We sell field sprayers through farm-machinery dealers. Growers with plots too small, wet or steep for a tractor ask us for an electric agricultural spraying drone that a crew of two can work with all day.

1. Carry 20 L (20 kg) of spray. With a full tank, hover for 0.12 h on a 52.2 V battery, which our charging trailers serve, and draw no more than 5.5 kW.
2. Have lift in reserve for gusts: at least 1.5 times the take-off weight.
3. Weigh at most 40 kg with battery and empty tank, so that two people can lift it.
4. Take off from a 3 m square. With a full tank, stand on a 10° slope and take a level landing at three times the loaded weight.
5. Pack for the road into 1.25 x 0.8 x 0.95 m, without tools or loose parts. It must not start unless everything moved for the road is locked again.
6. Spray up to 16 L/min over a strip 5 m wide from 3 m up. The drops must be adjustable in flight, from fine to coarse.
7. Tell the pilot how much liquid is left.
8. Fill from cans through a clear opening of at least 80 mm. Battery change and strainer cleaning need no tools.
9. A broken rotor blade is replaced in the field with one hand tool.
10. Withstand farm chemicals, dust, rain and daily hosing. A fault in the spray gear must not stop a rotor.
11. Sense obstacles ahead and height over the crop, and send the pilot a picture.
12. We plan 20,000 a year at a middle price. Cost matters, but a breakdown in the spraying season costs our dealers more.
13. The maker assembles outdoor power equipment. Moulds and dies are affordable at this volume, but nobody there welds metal or laminates composites.

**Design reasoning**

**Lift inside a 3 m square**

I budget 32 kg for the aircraft with battery, so it takes off at 52 kg and each of four rotors lifts 52 x 9.81 / 4 = 128 N. Hover power falls as the rotors grow, and the square limits them. Six rotors in a ring could be about 1.0 m across, 4.7 m² in all. Four of 1,270 mm give 5.1 m² with two motors fewer, so I take four. The price is that the loss of one rotor brings the aircraft down, so the flight controller must hold it inside a mapped boundary, clear of people. That risk stays open: the boundary must be proven in flight, and the buyer asked whether a crash inside it is acceptable. Four rotors of 1.0 m would need 27% more power and miss the 5.5 kW.

The motors stand 1,315 mm apart across and 1,405 mm along, which leaves 45 mm between left and right blade tips. The swept size is 2,585 x 2,675 mm.

I estimate 6.5 N m at 1,600 rpm for 128 N, and 11.7 N m at 2,150 rpm for 230 N. A direct-drive outrunner with a 100 x 28 mm stator gives 7 N m rated and 14 peak, so there is no gearbox to keep clean. Two sealed 6002 bearings carry it. The lower takes the lift, and a wave spring on the upper preloads both. At 0.16 N m per ampere, hover takes 41 A of the controller's 44 A. Full thrust takes 73 A, so it is for gusts only.

The shafts take 4 x 6.5 N m x 168 rad/s = 4.4 kW, which leaves 1.1 kW for losses and electronics; spraying comes on top. A 14-cell pack of 15.5 Ah holds 809 Wh, and 5.5 kW for 0.12 h uses 660.

**Arms that pass each other**

The arm pivots on each side are only 413 mm apart in plan, and each motor is 675 mm from its pivot. On upright hinges the folded arms would collide. Detachable arms would put power plugs and a hose joint in the spray, and leave loose parts. I lean every hinge axis 7° aft instead. Through 132° of folding, the front motors sink to 357 mm above the floor and the rear ones rise to 725 mm, so the arms cross.

Each arm is a bought carbon tube, 40 x 2 mm. At 230 N the socket's mouth sees 230 x 0.579 = 133 N m, or 62 MPa on 2,160 mm³. An aluminium tube of that size would weigh 411 g against 235 g.

At the pivot, thrust less the arm's own weight leaves about 137 N m. Two bushes 40 mm apart take 3.4 kN each, or 28 MPa on 10 x 12 mm. Socket and fork are die-cast A380, with their bores and the fork's thrust faces machined after casting. The tube is bonded in, and two key screws back up the bond.

A sprung hook catches a pin on the socket and holds the arm against rubber buffers. The magnet sits in the arm and its switch on the lever, so they meet only when the pin is behind the jaw. An arm that merely rests on its buffers reads as open.

**A frame without welding**

Two 6061 box beams, 20 x 60 x 2 mm, run past the tank and climb aft at 13° between the front and rear hinges. Cross beams screw between them, into ports in their own extrusion. Solid spacers fill the side beams' ends, so the screws can't crush the box and the arms' twist reaches the cross beams.

Two bent tube loops form the landing gear, 428 mm apart at the floor. A loop rises between its feet, so it stands on two spots 670 mm apart. With the mass centre about 550 mm up, it tips sideways at 21°. At three times the weight a rear leg takes 260 N on a 190 mm lever, which is 107 MPa in 22 x 1.5 mm tube.

**Liquid, and the drops it makes**

The tank is blow-moulded HDPE between the beams. It rests on three load cells, which weigh the liquid at any attitude near level; a float would slosh. Rubber bumpers and two keeper screws bound the tank without touching it.

A shaft seal wears on spray powders, so each of two pumps drives its impeller by magnets through a closed cup. Their shared casing hangs from the sump by a clamp with thumb screws.

Pressure nozzles tie drop size to flow. I use a spinning disc under each rear motor, in the downwash, where speed sets the drops. The discs stand 1,368 mm apart and about 300 mm above the ground. A solenoid valve above each one stops drips.

The disc's torque is flow x radius² x speed. At 14,000 rpm, 0.067 kg/s x 0.039² x 1,466 = 0.15 N m, the motor's rating. Fine mist therefore ends at about 4 L/min a disc, or somewhat less, since the teeth outside its rim add to the torque. At the full 8 L/min the disc holds only some 7,000 rpm.

**What 20,000 a year pays for**

- Hinges, motor mounts, bells and finned controller cases are A380 die castings with draft, turned or tapped where they fit.
- Blades, nose deck and arm clips are moulded in fibre-filled nylon. Laminated blades would be stiffer, but the maker can't lay them up. A thick shank is cored from below to keep its walls even.
- The nose and tail covers are ASA, for the sun. The pumps' wetted mouldings are glass-filled PP, and the discs acetal.
- Beams are sawn and drilled in jigs.
- The rotor motors' stators and magnets, the small motors, radar modules, cameras, valves, flow meter, cells and connectors are bought.

**Power, signals and hoses**

The battery drops between two guides behind the tank, onto upright blades. A hook holds one side, freed by a thumb, and a detent the other.

Each arm tube carries an AWG8 pair and a bus cable. The rear ones add a 10 mm hose and the atomizer's cables. A slit rubber bung grips them at the motor, and the slack for folding lies inside the body. The flight, power and spray boards sit in cases whose leads pass between two rubber seals. The pumps, atomizers and flow meter have a data bus of their own, and every supply outlet of the flight and spray boards has its own fuse.

**Assembly and service**

The frame goes together first, then forks, battery cradle and legs. Arms arrive with motor and controller fitted. Boards, nose deck and belly follow, then tank and pumps, bungs, atomizers and covers, and last the rotors. A blade hangs on one shoulder bolt into a nut clinched in the lower plate, so one hex key changes it from above.

**Check against the brief**

1. Payload: the motors can lift 20 kg, but that the tank holds 20 L isn't shown. I estimate 21 L to the brim; its inside volume must be worked out and tested. Whether the trailers' plug and charger suit this pack must be asked. The 5.5 kW holds on paper at 52 kg, but with wires and hoses the aircraft may come nearer 34 kg than 32, and that would draw about 5.8 kW: to be tested, and likelier missed than met. Hover time is met on paper by a new pack either way, since 5.8 kW for 0.12 h uses 696 of the 809 Wh. Once cold, wear or the 111 A leave less than 86% of that, it falls short, so the usable energy is to be tested and the pack enlarged if need be. The rotors must grow past 1,270 x 5.8 / 5.5 = 1,340 mm, and a little further to carry their own added weight, with arms and motors worked out anew.
2. Lift: missed. The motors can give 230 N a rotor, 1.8 times the weight at 52 kg, 1.7 at 54. But that takes up to 73 A, and 1.5 times the weight still takes 1.5 x 41 = 61.5 A, from controllers rated for 44 A. The controllers must be rated for the full 73 A, and how long they hold it is to be tested. The battery and its 200 A plug must bear full thrust too, since the shafts alone then draw 4 x 11.7 x 225 / 52.2 = 202 A.
3. Mass: met at 32 to 34 kg of the 40, which leaves 6 kg for the changes named here.
4. Square: met, with 2,675 mm of the 3,000, or about 2,815 with rotors of 1,340 mm. Slope: met, since it tips at 21° and not at 10°. Landing: the leg tube passes, at 107 MPa against a yield of 276; its joints are to be tested.
5. Packed: about 1.12 x 0.70 x 0.84 m, met as drawn, by hand and with nothing taken off. Rotors of 1,340 mm lengthen each arm by 35 x √2 = 50 mm and the folded aircraft to about 1.22 of the 1.25 m, so its length must be checked again. The front arms must fold first and spread last, or the rear atomizers meet them. Each arm has one latch and no second lock, but a switch reports it, so the start can be blocked; to be tested. A sprung pin with its own switch must back up each latch. For the blades this target is missed: they have neither lock nor switch, and rotation pulls them straight. They need a catch and a sensor that blocks the start, both to be worked out.
6. Spray: 16 L/min and coarse drops are to be tested. Fine drops at full flow are missed; they end at 8 L/min in all, or somewhat less. The teeth reach 42 mm out, so the disc motors must give 0.133 x 0.042² x 1,466 = 0.34 N m, with housings, leads, plugs and fuses to match. Strip width is to be tested.
7. Liquid left: weighed; accuracy to be tested.
8. Opening: 89 mm at the strainer's mouth against 80, met. Battery and strainers come out by hand, met.
9. Blade: met with one key.
10. Chemicals and hosing: to be tested. Faults in the spray gear: missed. The pumps and atomizers have their own bus and fuses, but the rear rotors' control lines cross the spray board. They must run past it in a cable of their own, and so must the battery's data pair, which is on the same bus; then both are to be tested.
11. Sensing: two radars, two stereo cameras and a pilot camera are fitted; range in spray is to be tested.
12. Cost: not costed; the pieces must be priced at 20,000 a year before release. Breakdowns: no service life is shown, so blades, hinges, motors and pumps need an endurance run.
13. Maker's limits: met, with no metal welding or laminating.

Two more weak spots remain. The front blade tips pass close over the nose. A camera bar 188 mm wide would reach 11 mm under them, little more than 20 mm below, so the bar is 146 mm wide and ends 8 mm outside their circle. The price is that its lenses stand 110 mm apart and not 152, which makes their range error 1.4 times as large. The hood behind the bar still reaches 3 mm under the tips, some 25 mm below, so blade droop on a hard landing needs a test. There is also no stop button on the aircraft; the remote control stops the rotors. A sign welded to the filler cap, both of polypropylene, tells the crew to switch the battery off by its own button before they fill, so that no rotor can start. A sign can be overlooked, so a switch must also block the start while the cap is off.

The model that follows still lacks the larger rotors with their arms and motors, the controllers, battery and plug for full thrust, the blade catches with their sensors, the stronger disc motors, the rear control and battery data lines past the spray board, the second arm pins and the cap's switch. All hold up its release: the pins and the switch for safety, the rest for the brief.

design.py (build123d, millimetres) builds the pieces and their assembly, and ends with product, the parts list, where each made piece names the folder of its shop programs. Part 1 of 5:

FILE: design.py
"""Agricultural spraying drone: four folding arms, 1270 mm rotors, a 20 L tank and two disc atomizers."""
from functools import cache
from math import acos, asin, atan2, cos, degrees, hypot, radians, sin, sqrt, tan

from build123d import *


# ---- Layout: the nose is toward -y, the aircraft's left toward +x
MOTOR_X, MOTOR_Y = 1315 / 2, 1405 / 2
FRONT_Z, REAR_Z = 500, 582  # arm axes
MID_Z = (FRONT_Z + REAR_Z) / 2
CORNERS = {"front left": (1, -1), "front right": (-1, -1), "rear left": (1, 1), "rear right": (-1, 1)}
SIDES = {"left": 1, "right": -1}
ROTOR_ANGLES = (25, 35, 5, 112)

# ---- Mouldings
WALL_R, RIB_R = 1.5, 0.8  # inside corners between walls, and the roots of ribs and bosses
SHUT_OFF = 3  # the least lean of an edge along which cavity and core meet

# ---- Arm and hinge; hinge sizes run from the pivot, x along the arm and y toward the folding side
TUBE_D, TUBE_WALL = 40, 2
ARM_REACH = 635  # from the middle of the socket to the motor
ARM_CANT = 5  # between tube and hinge plane: front arms fold downward, rear arms upward
FOLD = 132
SOCKET_MID, PIVOT_OFFSET = 40, 27
SOCKET_TAIL, SOCKET_COLLAR, SOCKET_END, SOCKET_D, SOCKET_HALF = 8, 62.5, 96, 46, 24.7
TUBE_SEAT, TUBE_BORE, EYE_D = 12, TUBE_D + 0.2, 21  # an even bond line of 0.1
KEY_X, KEY_BOSS = 80, 26  # two screws whose tips clock the tube and back up its bond
PIVOT_D, BUSH_D, BUSH_FLANGE = 10, 12, 1
FORK_IN, FORK_OUT, FORK_MILLED, FORK_WALL, FORK_MOUTH = 26, 31, 37, 4, 58
BUFFER_GAP, BUFFERS = 2.3, [(50, -5.2), (50, 5.2)]  # two rubber buffers, 3 high, press the catch pin on the jaw
FORK_BACK = -PIVOT_OFFSET - SOCKET_HALF - BUFFER_GAP - FORK_WALL
FORK_BOLTS = [(y, z) for y in (-24, 24) for z in (-16, 16)]
FORK_BASE, FORK_WAY = 6, 8  # the base is thick from the cheeks to the bolts, and thin between these, where hose and cables pass
CABLE_WINDOW, LINER_D, LARGE_SLEEVE, SMALL_SLEEVE = 34, 38, 8, 6
LEVER_PIN, CATCH_PIN, LATCH_PIN_D = (36, FORK_BACK - 7.5), (70, FORK_BACK - 8.5), 5
LEVER_HALF, LEVER_OPEN, LEVER_STOP = 7, 15, (54.2, FORK_BACK - 3.7)
SPRING_X, SPRING_D, SPRING_WIRE, SPRING_FITTED, SPRING_FREE = 21, 6, 0.8, 12, 14.5
LATCH_MAGNET, MAGNET_D, MAGNET_L = (63.5, FORK_BACK - 3.5), 3, 4  # the magnet is in the arm and the switch on the lever: they meet only when the pin is behind the jaw
SWITCH_SEAT, SWITCH_TAIL, SWITCH_W, SWITCH_H = 14, 5.5, 6, 8

# ---- Arm end; z runs from the tube's axis, x from the motor outward
MOUNT_PLAN = [(68, 26, 32), (36, 58, 40), (-38, 58, 40), (-74, 39, 8)]
MOUNT_CROWN = [(48, 19, 26), (25, 47, 30), (-25, 47, 30), (-50, 21, 12)]
MOUNT_RIM, MOUNT_SHOULDER, MOUNT_TOP, MOUNT_WALL, MOUNT_PLATE = 0.5, 13, 36, 2.2, 4
TUBE_END, TUBE_KEY = -26, -49
BUNG_T, BUNG_CABLES, BUNG_SPRAY, BUNG_HOSE = 8, (-8.5, -5.5, 12.5), (-7, 9.5, 8.5), (7, 8.5, 9.8)  # across, up, diameter
SPRAY_SPLIT = -110  # where the cables of atomizer and valve leave the bundle, inside a rear tube
CLAMP_RIBS = (-65, -33)
CLAMP_SCREWS = [(x, y) for x in CLAMP_RIBS for y in (-28.5, 28.5)]
CLAMP_EAR, CLAMP_LUG, CLAMP_LUG_W = -5.5, -14.5, 13  # the screws bear on deep lugs, and are tightened to 1.2 N m
MOTOR_SCREWS = [(x, y) for x in (-20, 20) for y in (-20, 20)]
PHASE_SLOT = (0, -40)
GUARD_BOTTOM, GUARD_WALL = -54, 2
GUARD_SCREWS = [(48, 23), (48, -23), (16, 45), (16, -45)]
FLANK_AT, FLANK_Z = 17, -4.5  # a screw through each flank of the guard, into a tab of the mount
ESC_X0, ESC_X1, ESC_HALF, ESC_TOP, ESC_RIM, ESC_BOTTOM = -186, -56, 34, -23.5, -46, -53
ESC_CORNER, GASKET_T, GASKET_W, GASKET_INNER_R, FOAM_SQUEEZE = 5, 3, 3.2, 2, 1
ESC_EARS, ESC_SADDLE, ESC_PLUG_Y = [(-65, -17), (-65, 17)], -174, 17
POWER_PLUG_Z, BUS_PLUG, PHASE_PAD_X, PHASE_LEADS = -35.6, (-0.6, -32.6), -77.5, [(y, -33.4) for y in (-23.5, -16.5, -9.5)]
ESC_SCREWS, ESC_LUGS = [(x, y) for x in (-174, -106) for y in (-24, 24)], [(x, s * ESC_HALF, s * 90) for x in (-150, -81) for s in (-1, 1)]
ESC_BOARD, ESC_BOARD_Z, BOARD_T = (-181, -71, -30, 30), -29, 1.6
LAMP_X, LENS_D, THERMAL_PAD = -168, 20, [(-140, -20), (-92, -20), (-92, 20), (-140, 20)]

# ---- Motor and rotor, on the same z
STATOR_D, STATOR_BORE, STATOR_Z, STATOR_H, SLOTS, POLES = 100, 70, 43, 28, 36, 42
SHAFT_D, BEARING_D, BEARING_W = 15, 32, 9  # bearing 6002-2RS C3
CARRIER_TOP, SPIGOT_D, SPIGOT_Z = 70, 38, 33
DRAIN_D, DRAIN_Z, DRAIN_ANGLES = 3, 40.3, range(20, 360, 90)  # from each pocket of the carrier out onto its flange
BELL_D, BELL_SEAT, BELL_Z, BELL_STEP, BELL_TOP, HUB_Z = 108, 105, 75, 77.5, 80, 82
SHAFT_HEAD_D, SHAFT_FOOT = 18, MOUNT_TOP + 0.5  # short of the washer, so that its screw clamps rings, spacer and bell
STATOR_SEAT, BEARING_SEAT, SHAFT_SEAT, BELL_BORE = STATOR_BORE + 0.08, BEARING_D - 0.02, SHAFT_D + 0.01, SHAFT_D - 0.01  # press fits
# Each bearing has one pressed ring. The lower takes the lift; the upper one's outer ring slides on a wave spring, which preloads both
FLOAT_SEAT, SHAFT_SLIP, PRELOAD_GAP = BEARING_D + 0.02, SHAFT_D - 0.01, 1
COVER_D, COVER_PCD = 120, 94
HUB_D, HUB_PCD, PLATE_T, WASHER_T, ROOT_T, ROOT_D = 34, 25, 4, 1, 12, 40
ROOT_PLAY, WAVE_D, WAVE_T = 0.2, 20, 0.5  # a wave washer, sunk in the root, sets the blade's friction
HUB_GAP = ROOT_T + 2 * WASHER_T + ROOT_PLAY
HUB_TOP, PILOT_D, BOLT_SHOULDER = HUB_Z + 2 * PLATE_T + HUB_GAP, PIVOT_D - 0.02, 21
BLADE_Z = HUB_Z + PLATE_T + WASHER_T + ROOT_T / 2
ROTOR_D, BLADE_PIVOT, BLADE_FOLD = 1270, 38, (-117, 117.5)
# From the bolt: station, leading edge, trailing edge, pitch angle, thickness, rise. The oval shank is as thick as the boss, and coned so that the pull balances the lift
BLADE_ROWS = [(9, 16.5, -16.5, 0, 10.8, 0.2), (35, 18, -19, 3, 11.4, 0.6), (70, 23, -30, 15, 9, 1.8), (120, 29, -50, 20, 6.5, 4.2), (180, 31, -56, 17, 6, 6.6), (280, 28, -50, 13, 5.5, 9.6),
              (400, 23, -40, 10, 4.5, 12.5), (500, 17, -32, 8, 3.6, 15), (560, 10, -28, 7, 2.8, 16.3), (ROTOR_D / 2 - BLADE_PIVOT, -3, -25, 7, 2, 17)]
BLADE_SKIN, BLADE_GROOVES = 3.6, [((10.5, 10), (112, 15.5)), ((8.5, 3.2), (120, 7)), ((8.5, -3.6), (116, -1)), ((10.5, -10.4), (104, -10)), ((42, -16.5), (90, -18.5))]  # core the shank from below
LEAD_IN, BOARD_CORNER, BOARD_HOLE, BASE_HOLE = 0.5, 3, 3.2, 3.4
LUG_OUT, LUG_D, LUG_T = 3.8, 7, 4  # screw lugs outside the seal of a case, each given by its place on the rim and its outward angle
XT90_BODY, XT30_BODY = (21, 10), (10.2, 5.2)  # Amass plugs

# ---- Atomizer; z runs from the stalk's top along its axis
ATOMIZER_SPAN, STALK_LEAN, STALK_TOP, DISC_DROP = 1368, 8, -62, 214
ATOMIZER_OUT = (ATOMIZER_SPAN / 2 - MOTOR_X) * sqrt(2)
STALK_SCREWS, STALK_FOOT, STALK_D, HOSE_EXIT = [(0, -11.5), (0, 11.5)], -118, 50, 42
HOUSING_FOOT, ATOMIZER_L, ATOMIZER_SCREWS = -186, 50, [(0, -10), (0, 10)]
VALVE_Z, VALVE_STOP, VALVE_PORT = -93, 11, 22
FEED_X, FEED_TOP, FEED_KNEE, FEED_TURN, FEED_R, FEED_TAIL, FEED_D, FEED_WALL = 36, -105, -181, 50, 18, 13, 8, 0.8
DISC_D, DISC_VANES = 78, 24
HOSE_D = 10

# ---- Frame
BEAM_OUT, BEAM_W, BEAM_H, BEAM_WALL, BEAM_END = 150, 20, 60, 2, 284
BEAM_IN, BEAM_R = BEAM_OUT - BEAM_W, 3
CROSS_Y, CROSS_W, CROSS_H, PORT_Z, PORT_D = 272, 20, 50, 18, 5
BLOCK_W, BLOCK_H, BLOCK_L, BEAM_HOLE = BEAM_W - 2 * BEAM_WALL - 0.1, BEAM_H - 2 * BEAM_R, 2 * (BEAM_END - CROSS_Y), 6.4  # the spacer in each end of a side beam
BEAM_TOP_SCREWS = [(x, 0) for x in (-104, -70, 70, 104)]
BOARD_SCREWS, BASE_H = [(x, z) for x in (-76, 76) for z in (-8, 8)], 6
BRACKET_T, BRACKET_DEPTH, BRACKET_HALF, BRACKET_TOP, TIE_MOUNT_H = 4.5, 21, 35.5, 29, 4.5
CLIP_AT, CLIP_W, CLIP_FOOT_T, LINER_T, CLIP_SCREWS = 220, 18, 4.4, 3, [(83, 0), (99, 0)]

# ---- Landing gear; tops are given in the loop's plane
LEG_D, LEG_WALL, LEG_BEND, LEG_SPLAY, TRACK = 22, 1.5, 45, 7, 428
LEG_TOPS = {-1: (-205, 434), 1: (225, 529)}
LEG_RAKES = {-1: 10, 1: 29}
ARCH_H, ARCH_SLOPE = 71, 22
LEG_GRIP, LEG_CAP_TOP, LEG_SCREWS = 56, 15, [(13, 0), (43, 0)]
BRACE_D, BRACE_DOWN, SADDLE_D, SADDLE_NUT, SADDLE_FLOOR, SADDLE_END = 16, 420, 23, 13.6, 25, 46
SPOTLIGHT_DOWN, SPOTLIGHT_FACE, SPOTLIGHT_LEAD, SPOTLIGHT_SCREWS = 180, 54, -27, [(-14, 0), (14, 0)]
SPOTLIGHT_PLAN = [(-37, -19), (37, -19), (37, 19), (-37, 19)]

# ---- Nose and tail; corners are (x, y, z) of the left half
SHELL_WALL, SHELL_R, CHINE_Z, NOSE_TOP, BELLY_Z, CHIN_Z = 2.4, 7, 505, 587, 422, 388
NOSE_CHINE = [(62, -457), (139, -402), (164, -290)]
NOSE_BROW = [(58, -451, 542), (131, -396, 542), (104, -335, NOSE_TOP - 2), (140, -262, NOSE_TOP - 2), (158, -280, 566), (158, -80, NOSE_TOP - 2), (178, -70, CHINE_Z - 15)]
NOSE_BAY = [(100, -215), (158, -121), (196, -104), (196, -20)]
BROW_VENT = [(104, -407.5), (122, -394), (119.6, -390.8), (101.6, -404.3)]
NOSE_HOOD = [(99, -421, 528), (93, -419, NOSE_TOP), (106, -290, NOSE_TOP), (116, -280, 528)]
NOSE_SILL = [(-298, CHINE_Z), (-276, 541), (-190, 541), (-100, 556)]  # lower edge over the hinges, (y, z)
BELLY_FLOOR = [(46, -386), (110, -364), (118, -290), (78, -194)]
BELLY_TAIL = [(104, -186, CHINE_Z + 16)]
BELLY_SILL = [(-298, CHINE_Z), (-287, 443)]
CHEEK, AERIAL, CAMERA = (102, -362), (100, -274), (0, -320, 362)
CHEEK_Z, AERIAL_L, RADIO_Y, MODULE_SCREWS = 402, 88, -226, [(-48, 0), (48, 0)]
CAMERA_TILT = [-15, 90]
GIMBAL_FACE, GIMBAL_T, GIMBAL_LEG, GIMBAL_W = 28, 3, 40, 30
GIMBAL_SCREWS, GIMBAL_LEAD, GIMBAL_MOTOR_SCREWS = [(0, -9), (0, 9)], (21, 0), [(-8, 0), (8, 0)]
BAR_Z, BAR_HALF, BAR_DEPTH, EYE_X, BAR_LEAD, BAR_SCREWS = 571, 73, 18, 55, 55, [(-38, 0), (38, 0)]  # the bar ends outside the circle of the blade tips
DECK_T, DECK_PLAN = 3, [(88, -402), (120, -292), (120, -262), (94, -228), (36, -222), (32, -174)]
SHELL_POSTS, DECK_HANGERS, DECK_PORT = [(76, -388), (84, -312), (-84, -312), (-76, -388)], [(-60, -345), (60, -345)], (38, -331)
FLIGHT_Y, FLIGHT_SCREWS = -266, [(0, 0), *((x, y) for x in (-82, 82) for y in (-20, 20))]
RADAR_Y, RADAR_Z, RADAR_D, RADAR_H, RADAR_BASE_H, RADAR_PCD = -348, 588, 108, 144, 17, 44
RADAR_FLOOR, REAR_RADAR_X, REAR_RADAR_DROP, REAR_RADAR_SWING, COLLAR_D = 2.5, 84, 64, 25, 24
FLIGHT_BOARD, POWER_BOARD, SPRAY_BOARD = (-88, 88, -34, 34), (-84, 84, -44, 23), (-124, 124, -40, 23)
POST_X, POST_Y, POST_D, DATA_PINS = 22, 14, 5, (-4, 0, 4)  # solder posts and data pins of the battery plug
# The three boards' sealed cases; heights run from a board's underside, and the leads lie between two seals that meet at SEAL_Z
SEAL_Z, SEAL_T, SEAL_W, SEAL_SQUEEZE, SEAL_GRIP, CASE_APRON, CASE_R, COVER_WALL = 4, 5.6, 4, 1, 0.2, 10.5, 5, 2.2
PLUG_HALF, PLUG_TOP, PLUG_SCREWS, VENT_SPOT = 42, 20.4, [(-34, 15), (34, 15)], (12, -12)
TAIL_TOP, TAIL_HEM, RTK, RTK_SEAT = 641, 548, (146, 222), 660
TAIL_PLAN, TAIL_SILL = [(100, 203), (112, 186), (182, 186), (182, 246), (161, 290), (140, 322)], [(270, 630), (292, TAIL_HEM)]

# ---- Tank and pumps; the mould parts at y = TANK_Y
TANK_Y, TANK_WALL, TANK_R = -15, 3, 14
LOAD_CELL_H, CELL_BUTTON, SIDE_CELL, FRONT_CELL_Y, CELL_SCREWS = 8, 14, 2, -192, [(-15, 0), (15, 0)]
SEAT_T, SEAT_CHEEK, SEAT_SCREW_Z, SEAT_END, SEAT_DRAFT = 2.9, 12.8, -14, 14, 1.3  # the side cells stand level, under a level stretch of the shoulder
KEEPER_AT, KEEPER_BUSH, KEEPER_GAP, GROOVE_FLOOR = (-65, -8), 9, 2, 103  # a screw through each beam stands free in a groove of the tank
TOWER_HALF, TOWER_DRAFT, TOWER_PAD, BEAM_PADS, LIP_PAD = 12, 1.2, 30, [(-132, -16), (42, 17)], (150, -14)
TANK_PAD_H = 18  # clear of the walls of a full tank, which swell most here
TANK_SHOULDER = [(97, -212), (153, -120), (157, TANK_Y), (156, SEAT_END), (152, 130)]
TANK_CROWN = [(157, TANK_Y, 682), (140, TANK_Y, 708), (153, -120, 678), (136, -120, 704), (97, -212, 668), (152, 130, 660), (135, 130, 686)]
TANK_BAY = [(104.5, 76), (107.5, 180)]  # with room for the battery's hooks to open
TANK_DIP = [(-160, 694), (TANK_Y, 697), (100, 681)]  # floor of the channel along the crown, (y, z)
TANK_BELLY = [(114, TANK_Y, 630), (114, TANK_Y, 376), (48, TANK_Y, 308), (108, -160, 626), (108, -160, 384), (52, -146, 320), (112, 66, 628), (112, 66, 380), (47, 66, 318)]
NECK_X, NECK_D, NECK_TOP, NECK_LEAD, CAP_D, CAP_ROOF, CAP_HEM = 80, 100, 731, 18, 118, 4.4, -19
THREAD_ROOT, THREAD_DEPTH, THREAD_PLAY, THREAD_Z, STRAINER_Z, VENT_D = NECK_D / 2 - 0.3, 2.8, 0.4, -15, 1.4, 10  # neck and cap overlap by 2.1
THREAD_STARTS, NECK_ARC, CAP_ARC = (100, 220, 340), (0, 240), (10, 110)  # three starts, so that the cap can't cock
SUMP_D, SUMP_Z, LEVEL_Z = 40, 301, 345
FERRULE_D, FERRULE_T, FERRULE_BACK, SUMP_GAP = 50.5, 2.85, 20, 1.6  # clamp ferrules 50.5 to ISO 2852
THUMB_X, THUMB_SEAT, THUMB_L = 33, 8, 16
PUMP_Z, PUMP_FACE, PUMP_HALF, PUMP_BOLT, VOLUTE_D, OUTLET_X, OUTLET_Z, OUTLET_END = 265, 46, 32, 26, 50, 37.5, 14, 36
IMPELLER_D, IMPELLER_VANES, LANTERN_END = 45, 6, 41
SPINDLE_COLLAR, SPINDLE_FLAT, MAGNET_FLAT, CARBON_D, SHROUD_D = (-6.7, -5.2), 1.5, 4.3, 6.5, 25
FITTING_L, HOSE_GRIP = 20, 14  # push-in ports for hose of 10
PUMP_FLANGE, CUP_T, PUMP_MOTOR_SCREWS = 4, 3.5, [(-12.5, 0), (12.5, 0)]
METER_IN, METER_OUT, METER_SCREWS = (24, -42), (46, 13, -18), [(-44, 0), (44, 0)]

# ---- Battery
BATTERY_Y, BATTERY_HALF, BATTERY_DEPTH, BATTERY_Z, BATTERY_RIM, BATTERY_TOP = 138, 90, 60, 400, 646, 672
GUIDE_X, PLUG_Y, LINK_X, LINK_Z, TERMINAL_Y = BATTERY_HALF + 5.6, 245, 22, 660, 182
LINK_BORE, LINK_SAG, SOCKET_FLOAT, GUIDE_PINS = 5.5, 5, 1, [(-37, 0), (37, 0)]
CASE_DRAFT, LIP_DRAFT, LIP_L, GUIDE_PLAY = 0.6, 0.5, 23, 0.3
STACK_HALF, STACK_H, CUSHION_T = 45.5, 212, 12  # two foam cushions leave the cells room to swell by a tenth
CELLS, CASE_WALL, LINK_T, GUIDE_T, HOOK_L, GRIP_Z, GRIP_SCREWS, BUTTON = 14, 2.6, 2, 3, 5.3, 636, [(-48, 2), (48, 2)], (62, 44)

# ---- Sockets of the boards from J2 on: x, edge, nets by pin, amperes
SENSOR_CAN, ROTOR_CAN, LINK_CAN, WET_CAN = ((f"CANH_{bus}", f"CANL_{bus}") for bus in ("SENSOR", "ROTOR", "LINK", "WET"))
BUS, LINK_BUS, METER_BUS = (("+12V", *pair, "GND") for pair in (SENSOR_CAN, LINK_CAN, WET_CAN))
DRIVE_BUS, PACK_BUS, TRUNK = ("VBAT", "GND", *WET_CAN), (*ROTOR_CAN, "GND"), ("PWM_REAR_LEFT", "PWM_REAR_RIGHT", "GND", *ROTOR_CAN, *SENSOR_CAN)
FUSES = {"VBAT": "3A", "+12V": "1.25A", "+3V3": "50mA"}  # one for each socket on these rails
ATOMIZER_AMPS, ATOMIZER_FUSE, SPRAY_AMPS, ARM_AMPS, PHASE_AMPS = 4.8, "6.3A", 14, 32, 44
FLIGHT_PORTS = {"front radar": (0, -1, BUS, 0.8), "gimbal": (37, -1, LINK_BUS, 0.25), "lower stereo": (-37, -1, BUS, 0.25), "upper stereo": (61, -1, BUS, 0.25), "radio": (47, 1, LINK_BUS, 0.4),
                "trunk": (-47, 1, TRUNK, 0.05), "front cell": (33, 1, ("+3V3", "WEIGHT", "GND"), 0.01)}
SPRAY_PORTS = {"meter": (19, -1, METER_BUS, 0.1), "rear radar": (29.5, -1, BUS, 0.8), "trunk": (-17.5, -1, TRUNK, 0.05), "level": (-29.5, -1, ("+3V3", "LEVEL", "GND"), 0.01), "battery": (-6, -1, PACK_BUS, 0.05)}
for side, sx in SIDES.items():
    latch, weight = (("+3V3", f"{net}_{side.upper()}", "GND") for net in ("LATCH", "WEIGHT"))
    FLIGHT_PORTS |= {side + " arm": (sx * 59.5, 1, ("PWM_FRONT_" + side.upper(), *PACK_BUS), 0.05), side + " latch": (sx * 69, 1, latch, 0.01),
                     side + " spotlight": (sx * 77.5, 1, ("+12V", "LIGHT_" + side.upper()), 0.8)}
    SPRAY_PORTS |= {side + " pump": (sx * 42, -1, DRIVE_BUS, 1.9), side + " atomizer": (sx * 58, -1, DRIVE_BUS, ATOMIZER_AMPS), side + " valve": (sx * 71, -1, ("+12V", "VALVE_" + side.upper()), 0.4),
                    side + " arm": (sx * 81, -1, ("PWM_REAR_" + side.upper(), *PACK_BUS), 0.05), side + " cell": (sx * 95, -1, weight, 0.01), side + " antenna": (sx * 106, -1, BUS, 0.1),
                    side + " latch": (sx * 117, -1, latch, 0.01)}
FLIGHT_FEED, SPRAY_FEED = -29, 6  # J1 of each
ARM_OUTLETS, FUSED_OUTLETS = {"J2": 36, "J3": -36, "J4": 65, "J5": -65}, {"J6": 12, "J7": -12}  # of the power board; its data socket J8 is in the middle


# ---- Frames
def frame(origin, x, z):
    return Location(Plane(origin, x_dir=x, z_dir=z))


def point(place, *xyz):
    return (place * Pos(*xyz)).position


def spots_of(place, spots):
    return [tuple(point(place, *p))[:2] for p in spots]


def way(place, *xyz):
    return point(place, *xyz) - place.position


HINGE_LEAN = degrees(asin(sqrt(2) * sin(radians(ARM_CANT))))
ARM_BEARING = -degrees(atan2(cos(radians(HINGE_LEAN)), 1))
FIRST_PIVOT = (Pos(MOTOR_X - ARM_REACH / sqrt(2), ARM_REACH / sqrt(2) - MOTOR_Y, FRONT_Z) * Rot(X=-HINGE_LEAN) * Rot(Z=ARM_BEARING) * Pos(-SOCKET_MID, PIVOT_OFFSET)).position
PIVOT_IN_FORK = Pos(FIRST_PIVOT.X - BEAM_OUT, 0) * Rot(Z=ARM_BEARING)
BEAM_SLOPE = degrees(atan2(MID_Z - FIRST_PIVOT.Z, -FIRST_PIVOT.Y))
BEAM = Pos(0, 0, MID_Z) * Rot(X=BEAM_SLOPE)


def beam_z(y):
    return MID_Z + y * tan(radians(BEAM_SLOPE))


def fork_place(sx, sy):
    return Pos(sx * BEAM_OUT, -sy * FIRST_PIVOT.Y, beam_z(-sy * FIRST_PIVOT.Y)) * Rot(X=-HINGE_LEAN) * frame((0, 0, 0), (sx, 0, 0), (0, 0, -sx * sy))


def pivot_place(sx, sy):
    return fork_place(sx, sy) * PIVOT_IN_FORK


def tube_in_socket(sx):
    """Along the tube, with x counted from the pivot."""
    return Pos(SOCKET_MID, -PIVOT_OFFSET) * Rot(Y=sx * ARM_CANT) * Pos(-SOCKET_MID, 0)


def motor_place(sx, sy):
    return frame((sx * MOTOR_X, sy * MOTOR_Y, REAR_Z if sy > 0 else FRONT_Z), (sx, sy, 0), (0, 0, 1))


# ---- Sketches
ADD, CUT = Mode.ADD, Mode.SUBTRACT
CENTRE = [(0, 0)]


def rect(x0, x1, y0, y1):
    return [(x0, y0), (x1, y0), (x1, y1), (x0, y1)]


def square(half_x, half_y):
    return rect(-half_x, half_x, -half_y, half_y)


def about_x(half):
    return half + [(x, -y, *r) for x, y, *r in half[::-1]]


def about_y(half):
    return half + [(-x, *rest) for x, *rest in half[::-1]]


def ring_of(count, pcd, start=0):
    return [(pcd / 2 * cos(radians(start + 360 * k / count)), pcd / 2 * sin(radians(start + 360 * k / count))) for k in range(count)]


def corners_of(points):
    """Each corner with the unit ways to its two neighbours."""
    spots = [Vector(p[0], p[1]) for p in points]
    return [(b, (a - b).normalized(), (c - b).normalized()) for a, b, c in zip(spots[-1:] + spots, spots, spots[1:] + spots[:1])]


def inset(points, by):
    """The outline moved inward; corners keep their radii."""
    hand = 1 if sum(a[0] * b[1] - a[1] * b[0] for a, b in zip(points, points[1:] + points[:1])) > 0 else -1
    moved = [b + (u + v) * (hand * by / v.cross(u).Z) for b, u, v in corners_of(points)]
    return [(m.X, m.Y, *p[2:]) for m, p in zip(moved, points)]


def outline(points, r=0):
    """A polygon with corners of radius r, or of a point's third number."""
    turns = []
    for p, (b, u, v) in zip(points, corners_of(points)):
        radius, half = p[2] if len(p) > 2 else r, acos(max(-1, u.dot(v))) / 2
        turns.append((b + u * (radius / tan(half)), b + (u + v).normalized() * (radius / sin(half) - radius), b + v * (radius / tan(half))) if radius else (b,))
    edges = []
    for here, following in zip(turns, turns[1:] + turns[:1]):
        edges += [Edge.make_three_point_arc(*here)] if len(here) > 1 else []
        edges.append(Edge.make_line(here[-1], following[0]))
    return Face(Wire(edges))


# ---- Features, each added to or cut from the part being built
def side_between(a, b):
    ruled = Face.make_surface_from_curves(a, b)
    return Face(Wire.make_polygon([a @ 0, a @ 1, b @ 1, b @ 0])) if ruled.is_planar else ruled


def blend(levels, r=0, on=Plane.XY, mode=ADD):
    """A ruled loft through (height, outline) levels."""
    rims = [on.offset(z) * outline(points, r) for z, points in levels]
    sides = [side_between(a, b) for low, high in zip(rims, rims[1:]) for a, b in zip(low.edges(), high.edges())]
    add(Solid(Shell([rims[0], *sides, rims[-1]])), mode=mode)


def pad(points, z0, z1, draft=0, r=0, on=Plane.XY, mode=ADD):
    """An extrusion from z0 to z1 that narrows by its draft."""
    if draft:
        blend([(z0, points), (z1, inset(points, abs(z1 - z0) * tan(radians(draft))))], r, on, mode)
    else:
        extrude(on.offset(z0) * outline(points, r), amount=z1 - z0, dir=on.z_dir, mode=mode)


def pocket(points, z0, z1, draft=0, r=0, on=Plane.XY):
    pad(points, z0, z1, draft, r, on, CUT)


def twin_pad(points, half, draft=0.7, r=0, on=Plane.XY):
    """An extrusion to both sides of a parting plane."""
    tip = inset(points, half * tan(radians(draft)))
    blend([(-half, tip), (0, points), (half, tip)], r, on)


def spun(profile, spots=CENTRE, on=Plane.XY, mode=ADD):
    """A profile of (radius, height) revolved at each spot."""
    solid = revolve(Plane.XZ * outline(profile), Axis.Z, mode=Mode.PRIVATE)
    add([on.location * Pos(x, y) * solid for x, y in spots], mode=mode)


def peg(spots, d, z0, z1, draft=0, on=Plane.XY, mode=ADD):
    spun([(0, z0), (d / 2, z0), (d / 2 - abs(z1 - z0) * tan(radians(draft)), z1), (0, z1)], spots, on, mode)


def hole(spots, d, z0, z1, draft=0, on=Plane.XY):
    peg(spots, d, z0, z1, draft, on, CUT)


def around(count, points, z0, z1, draft=0, r=0, start=0, mode=ADD):
    """A pad repeated round the z axis."""
    with BuildPart() as one:
        pad(points, z0, z1, draft, r)
    with PolarLocations(0, count, start):
        add(one.part, mode=mode)


def round_edges(corners, r):
    """A fillet that takes its edges from left to right."""
    fillet(sorted(corners, key=lambda e: [round(c, 2) for c in e @ 0.5]), r)


def round_root(r):
    """Rounds the corner in which the last feature meets the part."""
    round_edges(edges(Select.NEW), r)


def round_feet(z, r):
    """Rounds the feet of all that stands on the level face at height z."""
    level = faces().filter_by(Plane.XY).filter_by_position(Axis.Z, z - 0.01, z + 0.01).sort_by(SortBy.AREA)[-1]
    round_edges([e for foot in level.inner_wires() for e in foot.edges()], r)


def round_level(z, r):
    """Rounds the last feature's edges at height z."""
    round_edges([e for e in edges(Select.LAST) if all(abs((e @ t).Z - z) < 0.01 for t in (0, 0.5, 1))], r)


def bores(spots, z, d, depth, on=Plane.XY, **finish):
    """Drilled holes from height z, upward if depth is positive; finish is tap and tap_depth, or ream."""
    return [dict(at=on.from_local_coords((x, y, z)), along=on.z_dir * (1 if depth > 0 else -1), d=d, depth=abs(depth), **finish) for x, y in spots]


def drill(holes):
    for h in holes:
        r, depth = h.get("ream", h["d"]) / 2, h["depth"]
        mouth = [(h["tap"] / 2, 0), (h["tap"] / 2, h["tap_depth"]), (r, h["tap_depth"])] if "tap" in h else [(r, 0)]
        spun([(0, 0), *mouth, (r, depth), (0, depth + 0.6 * r)], on=Plane(h["at"], z_dir=h["along"]), mode=CUT)


def drilled(blank, holes):
    with BuildPart() as piece:
        add(blank)
        drill(holes)
    return piece.part


def other_hand(part, about):
    with BuildPart() as piece:
        add(part)
        mirror(about=about, mode=Mode.REPLACE)
    return piece.part


def turned(profile):
    with BuildPart() as piece:
        spun(profile)
    return piece.part


def sleeve(d, bore, z0, z1):
    return turned(rect(bore / 2, d / 2, z0, z1))


def lug_spots(lugs):
    return [spots_of(Pos(x, y) * Rot(Z=angle), [(LUG_OUT, 0)])[0] for x, y, angle in lugs]


def lug_tabs(lugs, z0, z1, draft=1):
    with BuildPart() as tab:
        pad(about_x([(2 * LUG_OUT, LUG_OUT, 3.2), (-2, LUG_OUT)]), z0, z1, draft)
    add([Pos(x, y) * Rot(Z=angle) * tab.part for x, y, angle in lugs])


def bare_board(edges, screws):
    with BuildPart() as board:
        pad(rect(*edges), 0, BOARD_T, r=BOARD_CORNER)
        hole(screws, BOARD_HOLE, 0, BOARD_T)
    return board.part


# ---- Arm hinge
def in_fork(x, y):
    return tuple(point(PIVOT_IN_FORK, x, y))[:2]


FORK_SIDE = Plane(PIVOT_IN_FORK * frame((0, FORK_BACK, 0), (1, 0, 0), (0, -1, 0)))  # outside of the closed wall
FORK_HEEL = in_fork(0, FORK_BACK)[1] - in_fork(0, FORK_BACK)[0] * tan(radians(ARM_BEARING))
FORK_HOLES = (bores(FORK_BOLTS, 0, 4.2, 17, Plane.YZ, tap=5, tap_depth=14)
              + bores([in_fork(0, 0)], FORK_OUT, 9.8, -66, ream=PIVOT_D)
              + bores([in_fork(*LEVER_PIN)], 13, LATCH_PIN_D, -28)
              + bores([(SPRING_X, 0)], 0, SPRING_D + 0.2, -1, FORK_SIDE))


def fork_casting():
    pivot = in_fork(0, 0)[0]
    stop = FORK_BACK + FORK_WALL
    with BuildPart() as room:
        pad(about_x([(90, 28.2), (FORK_BASE, 26.4, 1.5), (FORK_BASE, FORK_WAY + 4), (FORK_WALL, FORK_WAY)]), -50, 110, on=Plane.XZ)
        pocket([in_fork(*p) for p in rect(-40, 140, stop - 70, stop)], -40, 40)
        for s in (-1, 1):  # thrust pads, with stock
            blend([(0, rect(-11, 11, s * 24.4, s * 30)), (64, rect(-9.5, 9.5, s * 25.7, s * 30))], on=Plane.YZ, mode=CUT)
        hole(FORK_BOLTS, 11.5, 0, 12, 2, Plane.YZ)
    with BuildPart() as fork:
        pad([(0, FORK_HEEL), in_fork(FORK_MOUTH, FORK_BACK), (*in_fork(FORK_MOUTH, -18), 10), (pivot + 10, 11, 13), (10, 32, 6), (0, 32.4)], -33, 33)
        pad([(0, -32.4), (90, -31.1), (90, 31.1), (0, 32.4)], -50, 110, on=Plane.XZ, mode=Mode.INTERSECT)
        for s in (-1, 1):
            for y in (-22, 15):  # ribs on the cheeks
                blend([(0, rect(y - 2.5, y + 2.5, s * 29, s * 36)), (30, rect(y - 1.5, y + 1.5, s * 29, s * 32.5))], on=Plane.YZ)
            x = LEVER_PIN[0]  # ears of the latch
            blend([(z, rect(x0, x1, s * (LEVER_HALF + 0.2 + z / 30), s * (12.4 - z / 30))) for z, x0, x1 in ((0, x - 9, x + 16.2), (10, x - 5.5, x + 5.5), (13, x - 3, x + 1))], on=FORK_SIDE)
        add(room.part, mode=CUT)
        hole(CENTRE, CABLE_WINDOW, 0, FORK_BASE, -10, Plane.YZ)
        hole(FORK_BOLTS, 4, 0, 12, 1.5, Plane.YZ)
    return fork.part


def make_hinge_fork():
    with BuildPart() as fork:
        add(fork_casting())
        pocket(rect(FORK_MILLED, 90, -20, 20), -FORK_IN, FORK_IN)
        for s in (-1, 1):
            pocket(rect(FORK_MILLED, 90, -100, 40), s * FORK_OUT, s * 40)
        drill(FORK_HOLES)
    return fork.part


SOCKET_CORE = [(0, -14), (15.2, -14), (16.2, TUBE_SEAT + 0.3), (18.3, TUBE_SEAT + 0.3), (TUBE_BORE / 2 - 0.25, SOCKET_END + 1), (0, SOCKET_END + 1)]


def key_seats(sx):
    """Plumb over and under the tube when the arm is spread."""
    plumb = way((pivot_place(sx, -1) * tube_in_socket(sx)).inverse(), 0, 0, 1)
    return [frame((KEY_X, 0, 0), (1, 0, 0), plumb * s) for s in (-1, 1)]


def socket_holes(sx):
    """The pivot and the catch pin lie askew to the tube, so they are bored after casting."""
    hinge = Plane(tube_in_socket(sx).inverse())
    return (bores(CENTRE, FORK_IN, BUSH_D - 0.2, -2 * FORK_IN - 1, hinge, ream=BUSH_D) + bores([CATCH_PIN], 14, LATCH_PIN_D, -29, hinge) + bores([LATCH_MAGNET], 14, MAGNET_D + 0.1, -29, hinge)
            + [h for seat in key_seats(sx) for h in bores(CENTRE, KEY_BOSS, 4.2, -11, Plane(seat), tap=5, tap_depth=9)])


@cache
def socket_casting(sx=1):
    """Full thrust bends the root with 137 N m, or 3.4 kN at each bush: the eye runs into the body by a stay and a round."""
    if sx < 0:
        return other_hand(socket_casting(), Plane.XY)
    hinge, half, r = tube_in_socket(1).inverse(), SOCKET_HALF, SOCKET_D / 2
    catch, eye = point(hinge, *CATCH_PIN), EYE_D / 2
    with BuildPart() as socket:
        twin_pad([(SOCKET_TAIL, -half), (SOCKET_COLLAR, -half), (SOCKET_COLLAR, r + 0.6), (40, r + 0.6, 10), (18, PIVOT_OFFSET + eye + 0.5, 8), (-eye - 0.5, PIVOT_OFFSET + eye + 0.5, 10.5),
                  (-eye - 0.5, PIVOT_OFFSET - eye + 1, 10.5), (SOCKET_TAIL, PIVOT_OFFSET - eye - 3, 8)], 30, 1, 2)
        for s in (-1, 1):
            for x in (13, 29, 45):  # pockets between the ribs
                pocket(rect(x, x + 14.5, 2.1 - half, r - 2.6), s * 30, s * 6, 2, 2)
            hole(spots_of(hinge, [(0, 0, s * 17)]), 10.4, s * 30, 0, 1.5)
            pocket([(11.4, 23), (34, 23), (17, 33.8), (7.4, 33.8), (11.4, 28.5)], s * 30, s * 2.5, 1.9, 1.2)
            hole([(8.6, 19)], 5, s * 30, s * 2.5, 1.9)
            pocket(square(100, 100), s * (FORK_IN - BUSH_FLANGE), s * 40, on=Plane(hinge))
        spun([(0, TUBE_SEAT - 1.5), (r - 4, TUBE_SEAT - 1.5), (r, TUBE_SEAT - 0.2), (r, SOCKET_COLLAR - 1), (r - 0.6, SOCKET_END, 0.8), (0, SOCKET_END)], on=Plane.YZ)
        for s in (-1, 1):  # lugs of the catch pin
            rows = ((SOCKET_COLLAR - 2.5, catch.Y - 6.5, 0), (73, catch.Y - 6, 0.45), (77, catch.Y, 0.6), (88, -22, 1))
            blend([(x, rect(y, -16, catch.Z + s * (LEVER_HALF + 1.2 + k), catch.Z + s * (12.6 - k / 2))) for x, y, k in rows], on=Plane.YZ)
        for seat in key_seats(1):
            peg(CENTRE, 12.4, TUBE_D / 2, KEY_BOSS, 8, Plane(seat))
        spun(SOCKET_CORE, on=Plane.YZ, mode=CUT)
    return socket.part


@cache
def make_arm_socket_left():
    r = TUBE_BORE / 2
    with BuildPart() as socket:
        add(socket_casting())
        spun([(0, TUBE_SEAT), (r, TUBE_SEAT), (r, SOCKET_END - LEAD_IN), (r + LEAD_IN, SOCKET_END), (0, SOCKET_END)], on=Plane.YZ, mode=CUT)
        drill(socket_holes(1))
    return socket.part


def make_arm_socket_right():
    return other_hand(make_arm_socket_left(), Plane.XY)


def make_latch_lever():
    """The catch pin pulls a little outside the lever's pin, which draws the jaw shut. The boss is the stop while the arm is folded, and its lower end carries the switch."""
    seat, jaw, (x, y) = FORK_BACK + 1 - SPRING_FITTED, CATCH_PIN[0] + LATCH_PIN_D / 2, LEVER_STOP
    back = seat - 10
    with BuildPart() as lever:
        twin_pad([(13, seat - 4.3, 2), (36, back, 10), (80, back, 7), (106, -55, 12), (132, -53, 10), (144, -50, 1), (144, -47.5, 1), (104, -49.5, 12), (83, seat, 3), (jaw + 5.5, seat, 1),
                  (jaw + 3, seat + 6, 0.5), (jaw, seat + 6), (jaw, seat, 1.5), (x + 2, seat, 1), (x + 2, y), (x - 2, y), (x - 2, seat, 1), (47, seat, 3), (40.5, seat + 4.5), (38, seat + 1), (34, seat),
                  (16.5, seat), (16.5, seat + 5.1, 0.5), (13, seat + 5.1, 0.5)], LEVER_HALF)
        for s in (-1, 1):  # coring
            pocket([(19, seat - 2.1), (19, seat - 3.9), (36.5, back + 3), (79, back + 3), (84.6, seat - 2), (83.2, seat - 1.8), (80, seat - 3.4), (48, seat - 3.4), (42.6, seat - 0.6), (40, seat - 2.6)],
                   s * LEVER_HALF, s * 1.5, 1, 0.4)
        spun([(0, -LEVER_HALF), (5.8, -LEVER_HALF), (6, 0), (5.8, LEVER_HALF), (0, LEVER_HALF)], [LEVER_PIN])
        spun([(0, -SWITCH_SEAT), (3.1, -SWITCH_SEAT), (3.3, 0), (3.1, SWITCH_SEAT), (0, SWITCH_SEAT)], [LEVER_STOP])
        for s in (-1, 1):
            hole([LEVER_STOP], 2.4, s * SWITCH_SEAT, 0, 0.5)
        peg([(SPRING_X, 0)], 4.2, 1 - seat, -seat - 3, 5, Plane.XZ)
        hole([LEVER_PIN], LATCH_PIN_D + 0.3, -LEVER_HALF, LEVER_HALF)
    return lever.part


TUBE_START = TUBE_SEAT - SOCKET_MID - ARM_REACH


def make_arm_tube():
    with BuildPart() as tube:
        spun(rect(TUBE_D / 2 - TUBE_WALL, TUBE_D / 2, TUBE_START, TUBE_END), on=Plane.YZ)
        hole([(TUBE_KEY, 0)], 6, -TUBE_D, 0)
        hole([(TUBE_START - TUBE_SEAT + KEY_X, 0)], 5.1, -TUBE_D, TUBE_D)
    return tube.part


def make_tube_bung():
    """Grips cables and hose in the tube's mouth; they go in through the slits. One seat takes the power pair and the bus cable, one the cables of atomizer and valve, and one the hose."""
    with BuildPart() as bung:
        peg(CENTRE, TUBE_D - 2 * TUBE_WALL + 0.2, 0, -BUNG_T, 0.6)
        for x, y, d in (BUNG_CABLES, BUNG_SPRAY, BUNG_HOSE):
            hole([(x, y)], d, 0, -BUNG_T, -0.6)
            around(1, rect(hypot(x, y), TUBE_D / 2, -1, 1), 0, -BUNG_T, -0.6, start=degrees(atan2(y, x)), mode=CUT)
    return bung.part


# ---- Motor mount, guard and controller
def flank_place(s):
    start, end = (Vector(x, s * y, MOUNT_RIM) for x, y, _ in MOUNT_PLAN[2:])
    along = (end - start).normalized()
    return frame(start + along * FLANK_AT, along.cross(Vector(0, 0, s)), (0, 0, 1))


FLANKS = [flank_place(s) for s in (-1, 1)]
FLANK_SCREWS = [flank * frame((-0.1, 0, FLANK_Z), (0, 1, 0), (1, 0, 0)) for flank in FLANKS]
GUARD_HOLES = [h for p in FLANK_SCREWS for h in bores(CENTRE, 0, 3.4, -4, Plane(p))]
MOUNT_HOLES = bores(CLAMP_SCREWS, MOUNT_RIM, 4.2, 15, tap=5, tap_depth=12) + [h for p in FLANK_SCREWS for h in bores(CENTRE, -2, 2.5, -7, Plane(p), tap=3, tap_depth=5.5)]


def mount_casting():
    plan, crown, roof = about_x(MOUNT_PLAN), about_x(MOUNT_CROWN), MOUNT_TOP - MOUNT_PLATE
    with BuildPart() as room:
        blend([(MOUNT_RIM, inset(plan, MOUNT_WALL)), (MOUNT_SHOULDER - 1, inset(plan, MOUNT_WALL + 0.7)), (roof, inset(crown, 0.3))])
        for x in CLAMP_RIBS:  # saddles of the tube
            pocket(rect(x - 2, x + 2, -70, 70), MOUNT_RIM, MOUNT_TOP, -1.7)
        hole(CLAMP_SCREWS, 9.5, MOUNT_RIM, MOUNT_TOP, -1.7)
        hole(GUARD_SCREWS, 7, MOUNT_RIM, MOUNT_TOP, -1.7)
        for flank in FLANKS:
            pocket(rect(-7, -1, -4.5, 4.5), 0, MOUNT_TOP, -1.7, on=Plane(flank))
    with BuildPart() as mount:
        peg(CENTRE, TUBE_D + 6, -80, -40, on=Plane.YZ)  # collar of the tube
        pad(inset(plan, 0.5), MOUNT_RIM, MOUNT_TOP, 2, mode=Mode.INTERSECT)
        blend([(MOUNT_RIM, plan), (MOUNT_SHOULDER, inset(plan, 0.4)), (MOUNT_TOP, crown)])
        add(room.part, mode=CUT)
        for flank in FLANKS:
            pad(rect(-6.8, -GUARD_WALL - 0.05, -4.3, 4.3), 0, 2 * FLANK_Z, 2.6, on=Plane(flank))
        hole(CENTRE, TUBE_D, -80, TUBE_END, on=Plane.YZ)
        hole(CENTRE, SPIGOT_D + 0.1, MOUNT_TOP, roof, -4)
        hole(MOTOR_SCREWS, 6.4, roof, MOUNT_TOP, -4)
        pocket(rect(-10, 10, PHASE_SLOT[1] - 4, PHASE_SLOT[1] + 4), MOUNT_TOP, roof, -4, 3)
        hole(CLAMP_SCREWS, 4, MOUNT_RIM, 15, 1.5)
        hole(CLAMP_SCREWS[2:], 5.5, MOUNT_TOP, 20, 2)  # coring
        hole(GUARD_SCREWS, 3.2, MOUNT_RIM, 12, 1.5)
    return mount.part


def make_motor_mount():
    return drilled(mount_casting(), MOUNT_HOLES)


TUBE_CLAMP_HOLES = bores(ESC_EARS, ESC_TOP, 3.3, 8, tap=4, tap_depth=6.8)

def tube_clamp_casting():
    x0, x1 = CLAMP_RIBS[0] - 6, CLAMP_RIBS[1] + 6
    with BuildPart() as clamp:
        peg(CENTRE, TUBE_D + 6, x0 - 4, x1 + 4, on=Plane.YZ)
        pad(rect(x0 - 4, x1 + 4, -40, 40), 0, CLAMP_EAR)
        for x in CLAMP_RIBS:  # lugs that lead the screws' pull into the shell
            pad(rect(x - CLAMP_LUG_W / 2, x + CLAMP_LUG_W / 2, -36, 36), -MOUNT_RIM, CLAMP_LUG, 2)
            round_root(WALL_R)
        pad(rect(x0, x1, -34.5, 34.5), -MOUNT_RIM, -30, 2, 5, mode=Mode.INTERSECT)
        peg(ESC_EARS, 8, ESC_TOP, CLAMP_EAR, -2)
        pad(rect(x0 + 2, ESC_X1 - 2, -4, 4), ESC_TOP, -21, -3, 1)
        hole(CENTRE, TUBE_D, x0 - 1, x1 + 1, on=Plane.YZ)
        peg([(TUBE_KEY, 0)], 5.9, -TUBE_D / 2 - 0.5, TUBE_WALL - TUBE_D / 2 - 0.2, 3)  # keys the tube
        hole(CLAMP_SCREWS, 5.4, CLAMP_LUG, 0, -3)
    return clamp.part


def make_tube_clamp():
    return drilled(tube_clamp_casting(), TUBE_CLAMP_HOLES)


STALK = Pos(ATOMIZER_OUT - DISC_DROP * sin(radians(STALK_LEAN)), 0, STALK_TOP) * Rot(Y=-STALK_LEAN)


def guard_body(wall):
    plan = about_x(MOUNT_PLAN)
    belly = about_x([(52, 20, 27), (27, 46, 32), (-36, 50, 34), (-71.4, 37.5, 8)])
    sole = about_x([(33, 12, 17), (17, 31, 20), (-34, 39, 25), (-70, 35, 8)])
    with BuildPart() as body:
        blend([(MOUNT_RIM, inset(plan, wall)), (-22, inset(plan, wall + 1)), (-45 + wall / 2, inset(belly, wall)), (GUARD_BOTTOM + wall, inset(sole, wall / 2))])
        if wall:
            round_level(GUARD_BOTTOM + wall, WALL_R)
        spun([(0, 1.5 * wall), (17.5 - wall / 4, 1.5 * wall, wall / 2), (26 - wall, 15), (0, 15)], on=Plane(STALK))  # seat of the stalk
        if not wall:
            round_root(WALL_R)
    return body.part


GUARD_MOUTH = rect(-90, ESC_X1 + 1, -ESC_HALF - 0.6, ESC_HALF + 0.6)


def guard_moulding():
    root = 0.35 * GUARD_WALL
    with BuildPart() as ribs:  # round the stalk's seat, clear of its screws
        for angle, start in zip(range(30, 360, 60), (15, 16.2, 15) * 2):
            pad(rect(start, 44, -1, 1), STALK_TOP, GUARD_BOTTOM + 7, 1, on=Plane(Pos(STALK.position.X, 0) * Rot(Z=angle)))
    with BuildPart() as room:
        add(guard_body(GUARD_WALL))
        hole(GUARD_SCREWS, 11, MOUNT_RIM, -60, -0.7)
        round_edges(room.edges(Select.NEW).filter_by_position(Axis.Z, GUARD_BOTTOM, MOUNT_RIM - 1), root)
        add(ribs.part, mode=CUT)
        round_root(root)
    with BuildPart() as guard:
        add(guard_body(0))
        add(room.part, mode=CUT)
        pocket(GUARD_MOUTH, -60, 2, -0.7)
        hole(GUARD_SCREWS, 7.4, MOUNT_RIM - 2.5, -60, -0.7)
        hole(GUARD_SCREWS, 3.9, MOUNT_RIM, -3)
        hole([(point(STALK, 0, 0, 1.5).X, y) for _, y in STALK_SCREWS], 4.4, -70, -50)
        hole([(STALK.position.X, 0)], 12, -70, -50)
        hole([(HOSE_EXIT, 0)], 17, -70, -30)
    return guard.part


def make_motor_guard():
    return drilled(guard_moulding(), GUARD_HOLES)


ESC_PLAN = rect(ESC_X0, ESC_X1, -ESC_HALF, ESC_HALF)
ESC_WINDOW = rect(-28.5, 28.5, -43.5, -29.5)


def make_controller_case():
    floor = ESC_TOP - 2.5
    with BuildPart() as case:
        blend([(ESC_RIM, ESC_PLAN), (-37, inset(ESC_PLAN, 0.3)), (-35.5, inset(ESC_PLAN, 1.2)), (ESC_TOP, inset(ESC_PLAN, 1.6))], ESC_CORNER)
        pocket(inset(ESC_PLAN, 3), ESC_RIM, floor, 2, 2.5)
        for y in (-30, -24, -18, 18, 24, 30):  # fins
            pad(rect(ESC_X0 + 7, -78, y - 1.2, y + 1.2), ESC_TOP, -14, 3)
        pad(rect(ESC_SADDLE - 1.6, ESC_SADDLE + 1.6, -12, 12), ESC_TOP, -17, 3)  # bears on the tube when the arm is gripped
        hole(CENTRE, TUBE_D + 0.4, ESC_SADDLE - 2, ESC_SADDLE + 2, on=Plane.YZ)
        lug_tabs(ESC_LUGS, ESC_RIM, ESC_RIM + 8.5, 2)
        hole(lug_spots(ESC_LUGS), 2.7, ESC_RIM, ESC_RIM + 8.5, 1.2)
        peg(ESC_SCREWS, 6.6, ESC_TOP, -16, 2)
        peg(ESC_SCREWS, 6.6, floor, ESC_BOARD_Z, 3)
        hole(ESC_SCREWS, 2.7, ESC_BOARD_Z, -19, 1.2)
        hole(ESC_EARS, 4.4, floor, ESC_TOP, -4)
        pocket(ESC_WINDOW, ESC_X1 - 5, ESC_X1 + 1, -3, 1.5, Plane.YZ)
    return case.part


ESC_LID_Z = ESC_RIM - GASKET_T + FOAM_SQUEEZE
ESC_SEAT = ESC_BOARD_Z - BOARD_T - 2.5


def make_controller_lid():
    with BuildPart() as lid:
        blend([(ESC_LID_Z, ESC_PLAN), (ESC_BOTTOM + 2, inset(ESC_PLAN, 0.2)), (ESC_BOTTOM, inset(ESC_PLAN, 1.8))], ESC_CORNER)
        pocket(inset(ESC_PLAN, 2.6), ESC_LID_Z, ESC_BOTTOM + 2, 3, 2.5)
        round_level(ESC_BOTTOM + 2, WALL_R)
        lug_tabs(ESC_LUGS, ESC_LID_Z, ESC_BOTTOM + 2)
        peg(lug_spots(ESC_LUGS), LUG_D, ESC_LID_Z, ESC_RIM, 1)  # these set the squeeze at the plugs' end
        hole(lug_spots(ESC_LUGS), 3.2, ESC_RIM, ESC_BOTTOM, -0.6)
        peg(ESC_SCREWS, 9, ESC_BOARD_Z - BOARD_T, ESC_BOTTOM + 1, -1)  # these hold the board up against the case
        round_feet(ESC_BOTTOM + 2, RIB_R)
        hole(ESC_SCREWS, 6, ESC_SEAT, ESC_BOTTOM, -1)
        hole(ESC_SCREWS, 3.2, ESC_SEAT, ESC_BOARD_Z)
        hole([(LAMP_X, 0)], LENS_D + 0.2, ESC_BOTTOM, ESC_BOTTOM + 2)
    return lid.part


def make_controller_gasket():
    with BuildPart() as gasket:
        pad(ESC_PLAN, 0, GASKET_T, r=ESC_CORNER)
        pocket(inset(ESC_PLAN, GASKET_W), 0, GASKET_T, r=GASKET_INNER_R)
    return gasket.part


def make_plug_seal():
    """Shuts the case's window round the XT90 and the phase leads; the bus cable slips in through the slit, which the XT90 then presses shut."""
    with BuildPart() as seal:
        pad(inset(ESC_WINDOW, -0.4), 0, -3.6, 0.6, 1.7)
        pad(inset(ESC_WINDOW, -1.6), 0, 1.2, 2, 2.9)  # flange
        pocket(square(*((size - SEAL_GRIP) / 2 for size in XT90_BODY)), 1.2, -3.6, -0.6, 0.5, Plane((ESC_PLUG_Y, POWER_PLUG_Z, 0)))
        hole(PHASE_LEADS, 5.2, 1.2, -3.6, -0.6)
        hole([BUS_PLUG], 3.8, 1.2, -3.6, -0.6)
        pocket(rect(BUS_PLUG[0], ESC_PLUG_Y, BUS_PLUG[1] - 0.4, BUS_PLUG[1] + 0.4), 1.2, -3.6, -0.6)
    return seal.part


def make_lamp_lens():
    r = LENS_D / 2
    return turned([(0, -6), (r - 0.3, -6, 4), (r, 2), (r + 2.5, 2), (r + 2.5, 3.5), (r - 1.5, 3.5), (r - 1.8, -4.5, 2.5), (0, -4.5)])


def make_controller_board():
    return bare_board(ESC_BOARD, ESC_SCREWS)


# ---- Motor
CARRIER_HOLES = (bores(MOTOR_SCREWS, MOUNT_TOP, 5, 18, tap=6, tap_depth=15.5)
                 + [h for angle in DRAIN_ANGLES for h in bores([(0, DRAIN_Z)], STATOR_BORE / 2 + 2, DRAIN_D, -7, Plane(Rot(Z=angle) * Plane.YZ.location))])
BEARING_ZS = (MOUNT_TOP, CARRIER_TOP - BEARING_W)
CARRIER_BORE, CARRIER_D, SPRING_SEAT = 28, 92, BEARING_ZS[1] - PRELOAD_GAP


def carrier_casting():
    z, top, seat = MOUNT_TOP, CARRIER_TOP, STATOR_BORE / 2
    with BuildPart() as carrier:
        spun([(15.6, SPIGOT_Z), (SPIGOT_D / 2 + 0.3, SPIGOT_Z), (SPIGOT_D / 2 + 0.5, z - 0.4), (CARRIER_D / 2 + 0.4, z - 0.4), (CARRIER_D / 2 + 0.2, z + 2.5), (seat + 1.6, z + 2.5), (seat + 1.4, STATOR_Z + 0.4),
              (seat + 0.9, STATOR_Z + 0.4), (seat + 0.3, top), (seat - 2.2, top), (seat - 3.2, z + 2.5, 1), (19.8, z + 2.5, 1), (18.8, top), (15.7, top), (15.2, SPRING_SEAT + 0.4),
              (13.7, SPRING_SEAT + 0.4), (13, z + BEARING_W - 0.4), (15, z + BEARING_W - 0.4)])
        around(4, rect(18, seat - 1.5, -2.2, 2.2), z + 1, top - 3, 1.7)
        peg(MOTOR_SCREWS, 11.5, z + 1, z + 13, 2)
        hole(MOTOR_SCREWS, 4.6, z - 1, z + 13, 2.5)
        pocket(rect(-10, 10, -50, PHASE_SLOT[1] + 3), z - 1, z + 3, -3, 2)
    return carrier.part


def make_stator_carrier():
    with BuildPart() as carrier:
        add(carrier_casting())
        spun(rect(STATOR_SEAT / 2, 50, STATOR_Z, 80), mode=CUT)
        spun(rect(SPIGOT_D / 2, 50, 30, MOUNT_TOP), mode=CUT)
        spun(rect(CARRIER_D / 2, 50, 30, 80), mode=CUT)
        hole(CENTRE, CARRIER_BORE, 30, 80)
        for d, mouth, floor, s in ((BEARING_SEAT, SPIGOT_Z, BEARING_ZS[0] + BEARING_W, 1), (FLOAT_SEAT, CARRIER_TOP, SPRING_SEAT, -1)):
            spun([(0, mouth), (d / 2 + LEAD_IN, mouth), (d / 2, mouth + s * LEAD_IN), (d / 2, floor), (0, floor)], mode=CUT)
        drill(CARRIER_HOLES)
    return carrier.part


def make_stator():
    r = STATOR_D / 2
    with BuildPart() as stator:
        spun(rect(STATOR_BORE / 2, r, STATOR_Z, STATOR_Z + STATOR_H))
        around(SLOTS, rect(38.5, r + 1, -0.8, 0.8), STATOR_Z, STATOR_Z + STATOR_H, start=180 / SLOTS, mode=CUT)
        around(SLOTS, rect(38.8, r - 2, -2.4, 2.4), STATOR_Z - 2.5, STATOR_Z + STATOR_H + 2.5)  # coil ends
    return stator.part


def make_magnet_ring():
    with BuildPart() as ring:
        spun(rect(STATOR_D / 2 + 0.5, BELL_SEAT / 2, STATOR_Z, STATOR_Z + STATOR_H))
        around(POLES, rect(49, 54, -0.6, 0.6), STATOR_Z, STATOR_Z + STATOR_H, mode=CUT)
        spun(rect(BELL_SEAT / 2, BELL_D / 2, STATOR_Z - 1, BELL_STEP))
    return ring.part


HUB_SCREWS, COVER_SCREWS = ring_of(4, HUB_PCD, 45), ring_of(3, COVER_PCD, 30)
BLADE_BOLTS = [(BLADE_PIVOT, 0), (-BLADE_PIVOT, 0)]
BELL_HOLES = bores(HUB_SCREWS, HUB_Z, 4.2, -11, tap=5, tap_depth=9) + bores(COVER_SCREWS, BELL_TOP, 2.5, -8, tap=3, tap_depth=6.5)
BELL_SPIGOT = BELL_SEAT - 0.06  # bond line


def bell_casting():
    with BuildPart() as bell:
        spun([(7.1, CARRIER_TOP - 0.4), (9.4, CARRIER_TOP - 0.4), (9.7, BELL_Z), (HUB_D / 2 + 0.3, BELL_Z), (HUB_D / 2, HUB_Z + 0.4), (SHAFT_HEAD_D / 2 + 0.3, HUB_Z + 0.4), (SHAFT_HEAD_D / 2 + 0.1, BELL_TOP), (6.6, BELL_TOP)])
        spun([(48.5, BELL_Z), (BELL_D / 2 + 0.15, BELL_Z), (BELL_D / 2 - 0.05, BELL_TOP), (48.9, BELL_TOP)])
        around(6, rect(15, 51, -4, 4), BELL_Z, BELL_TOP, 4, start=30)
    return bell.part


def make_motor_bell():
    with BuildPart() as bell:
        add(bell_casting())
        spun(rect(BELL_SPIGOT / 2, 60, 70, BELL_STEP), mode=CUT)
        hole(CENTRE, 30, 60, CARRIER_TOP)
        hole(CENTRE, 40, HUB_Z, 90)
        hole(CENTRE, BELL_BORE, 60, 90)
        drill(BELL_HOLES)
    return bell.part


SHAFT_STEP = BEARING_ZS[1] - 1
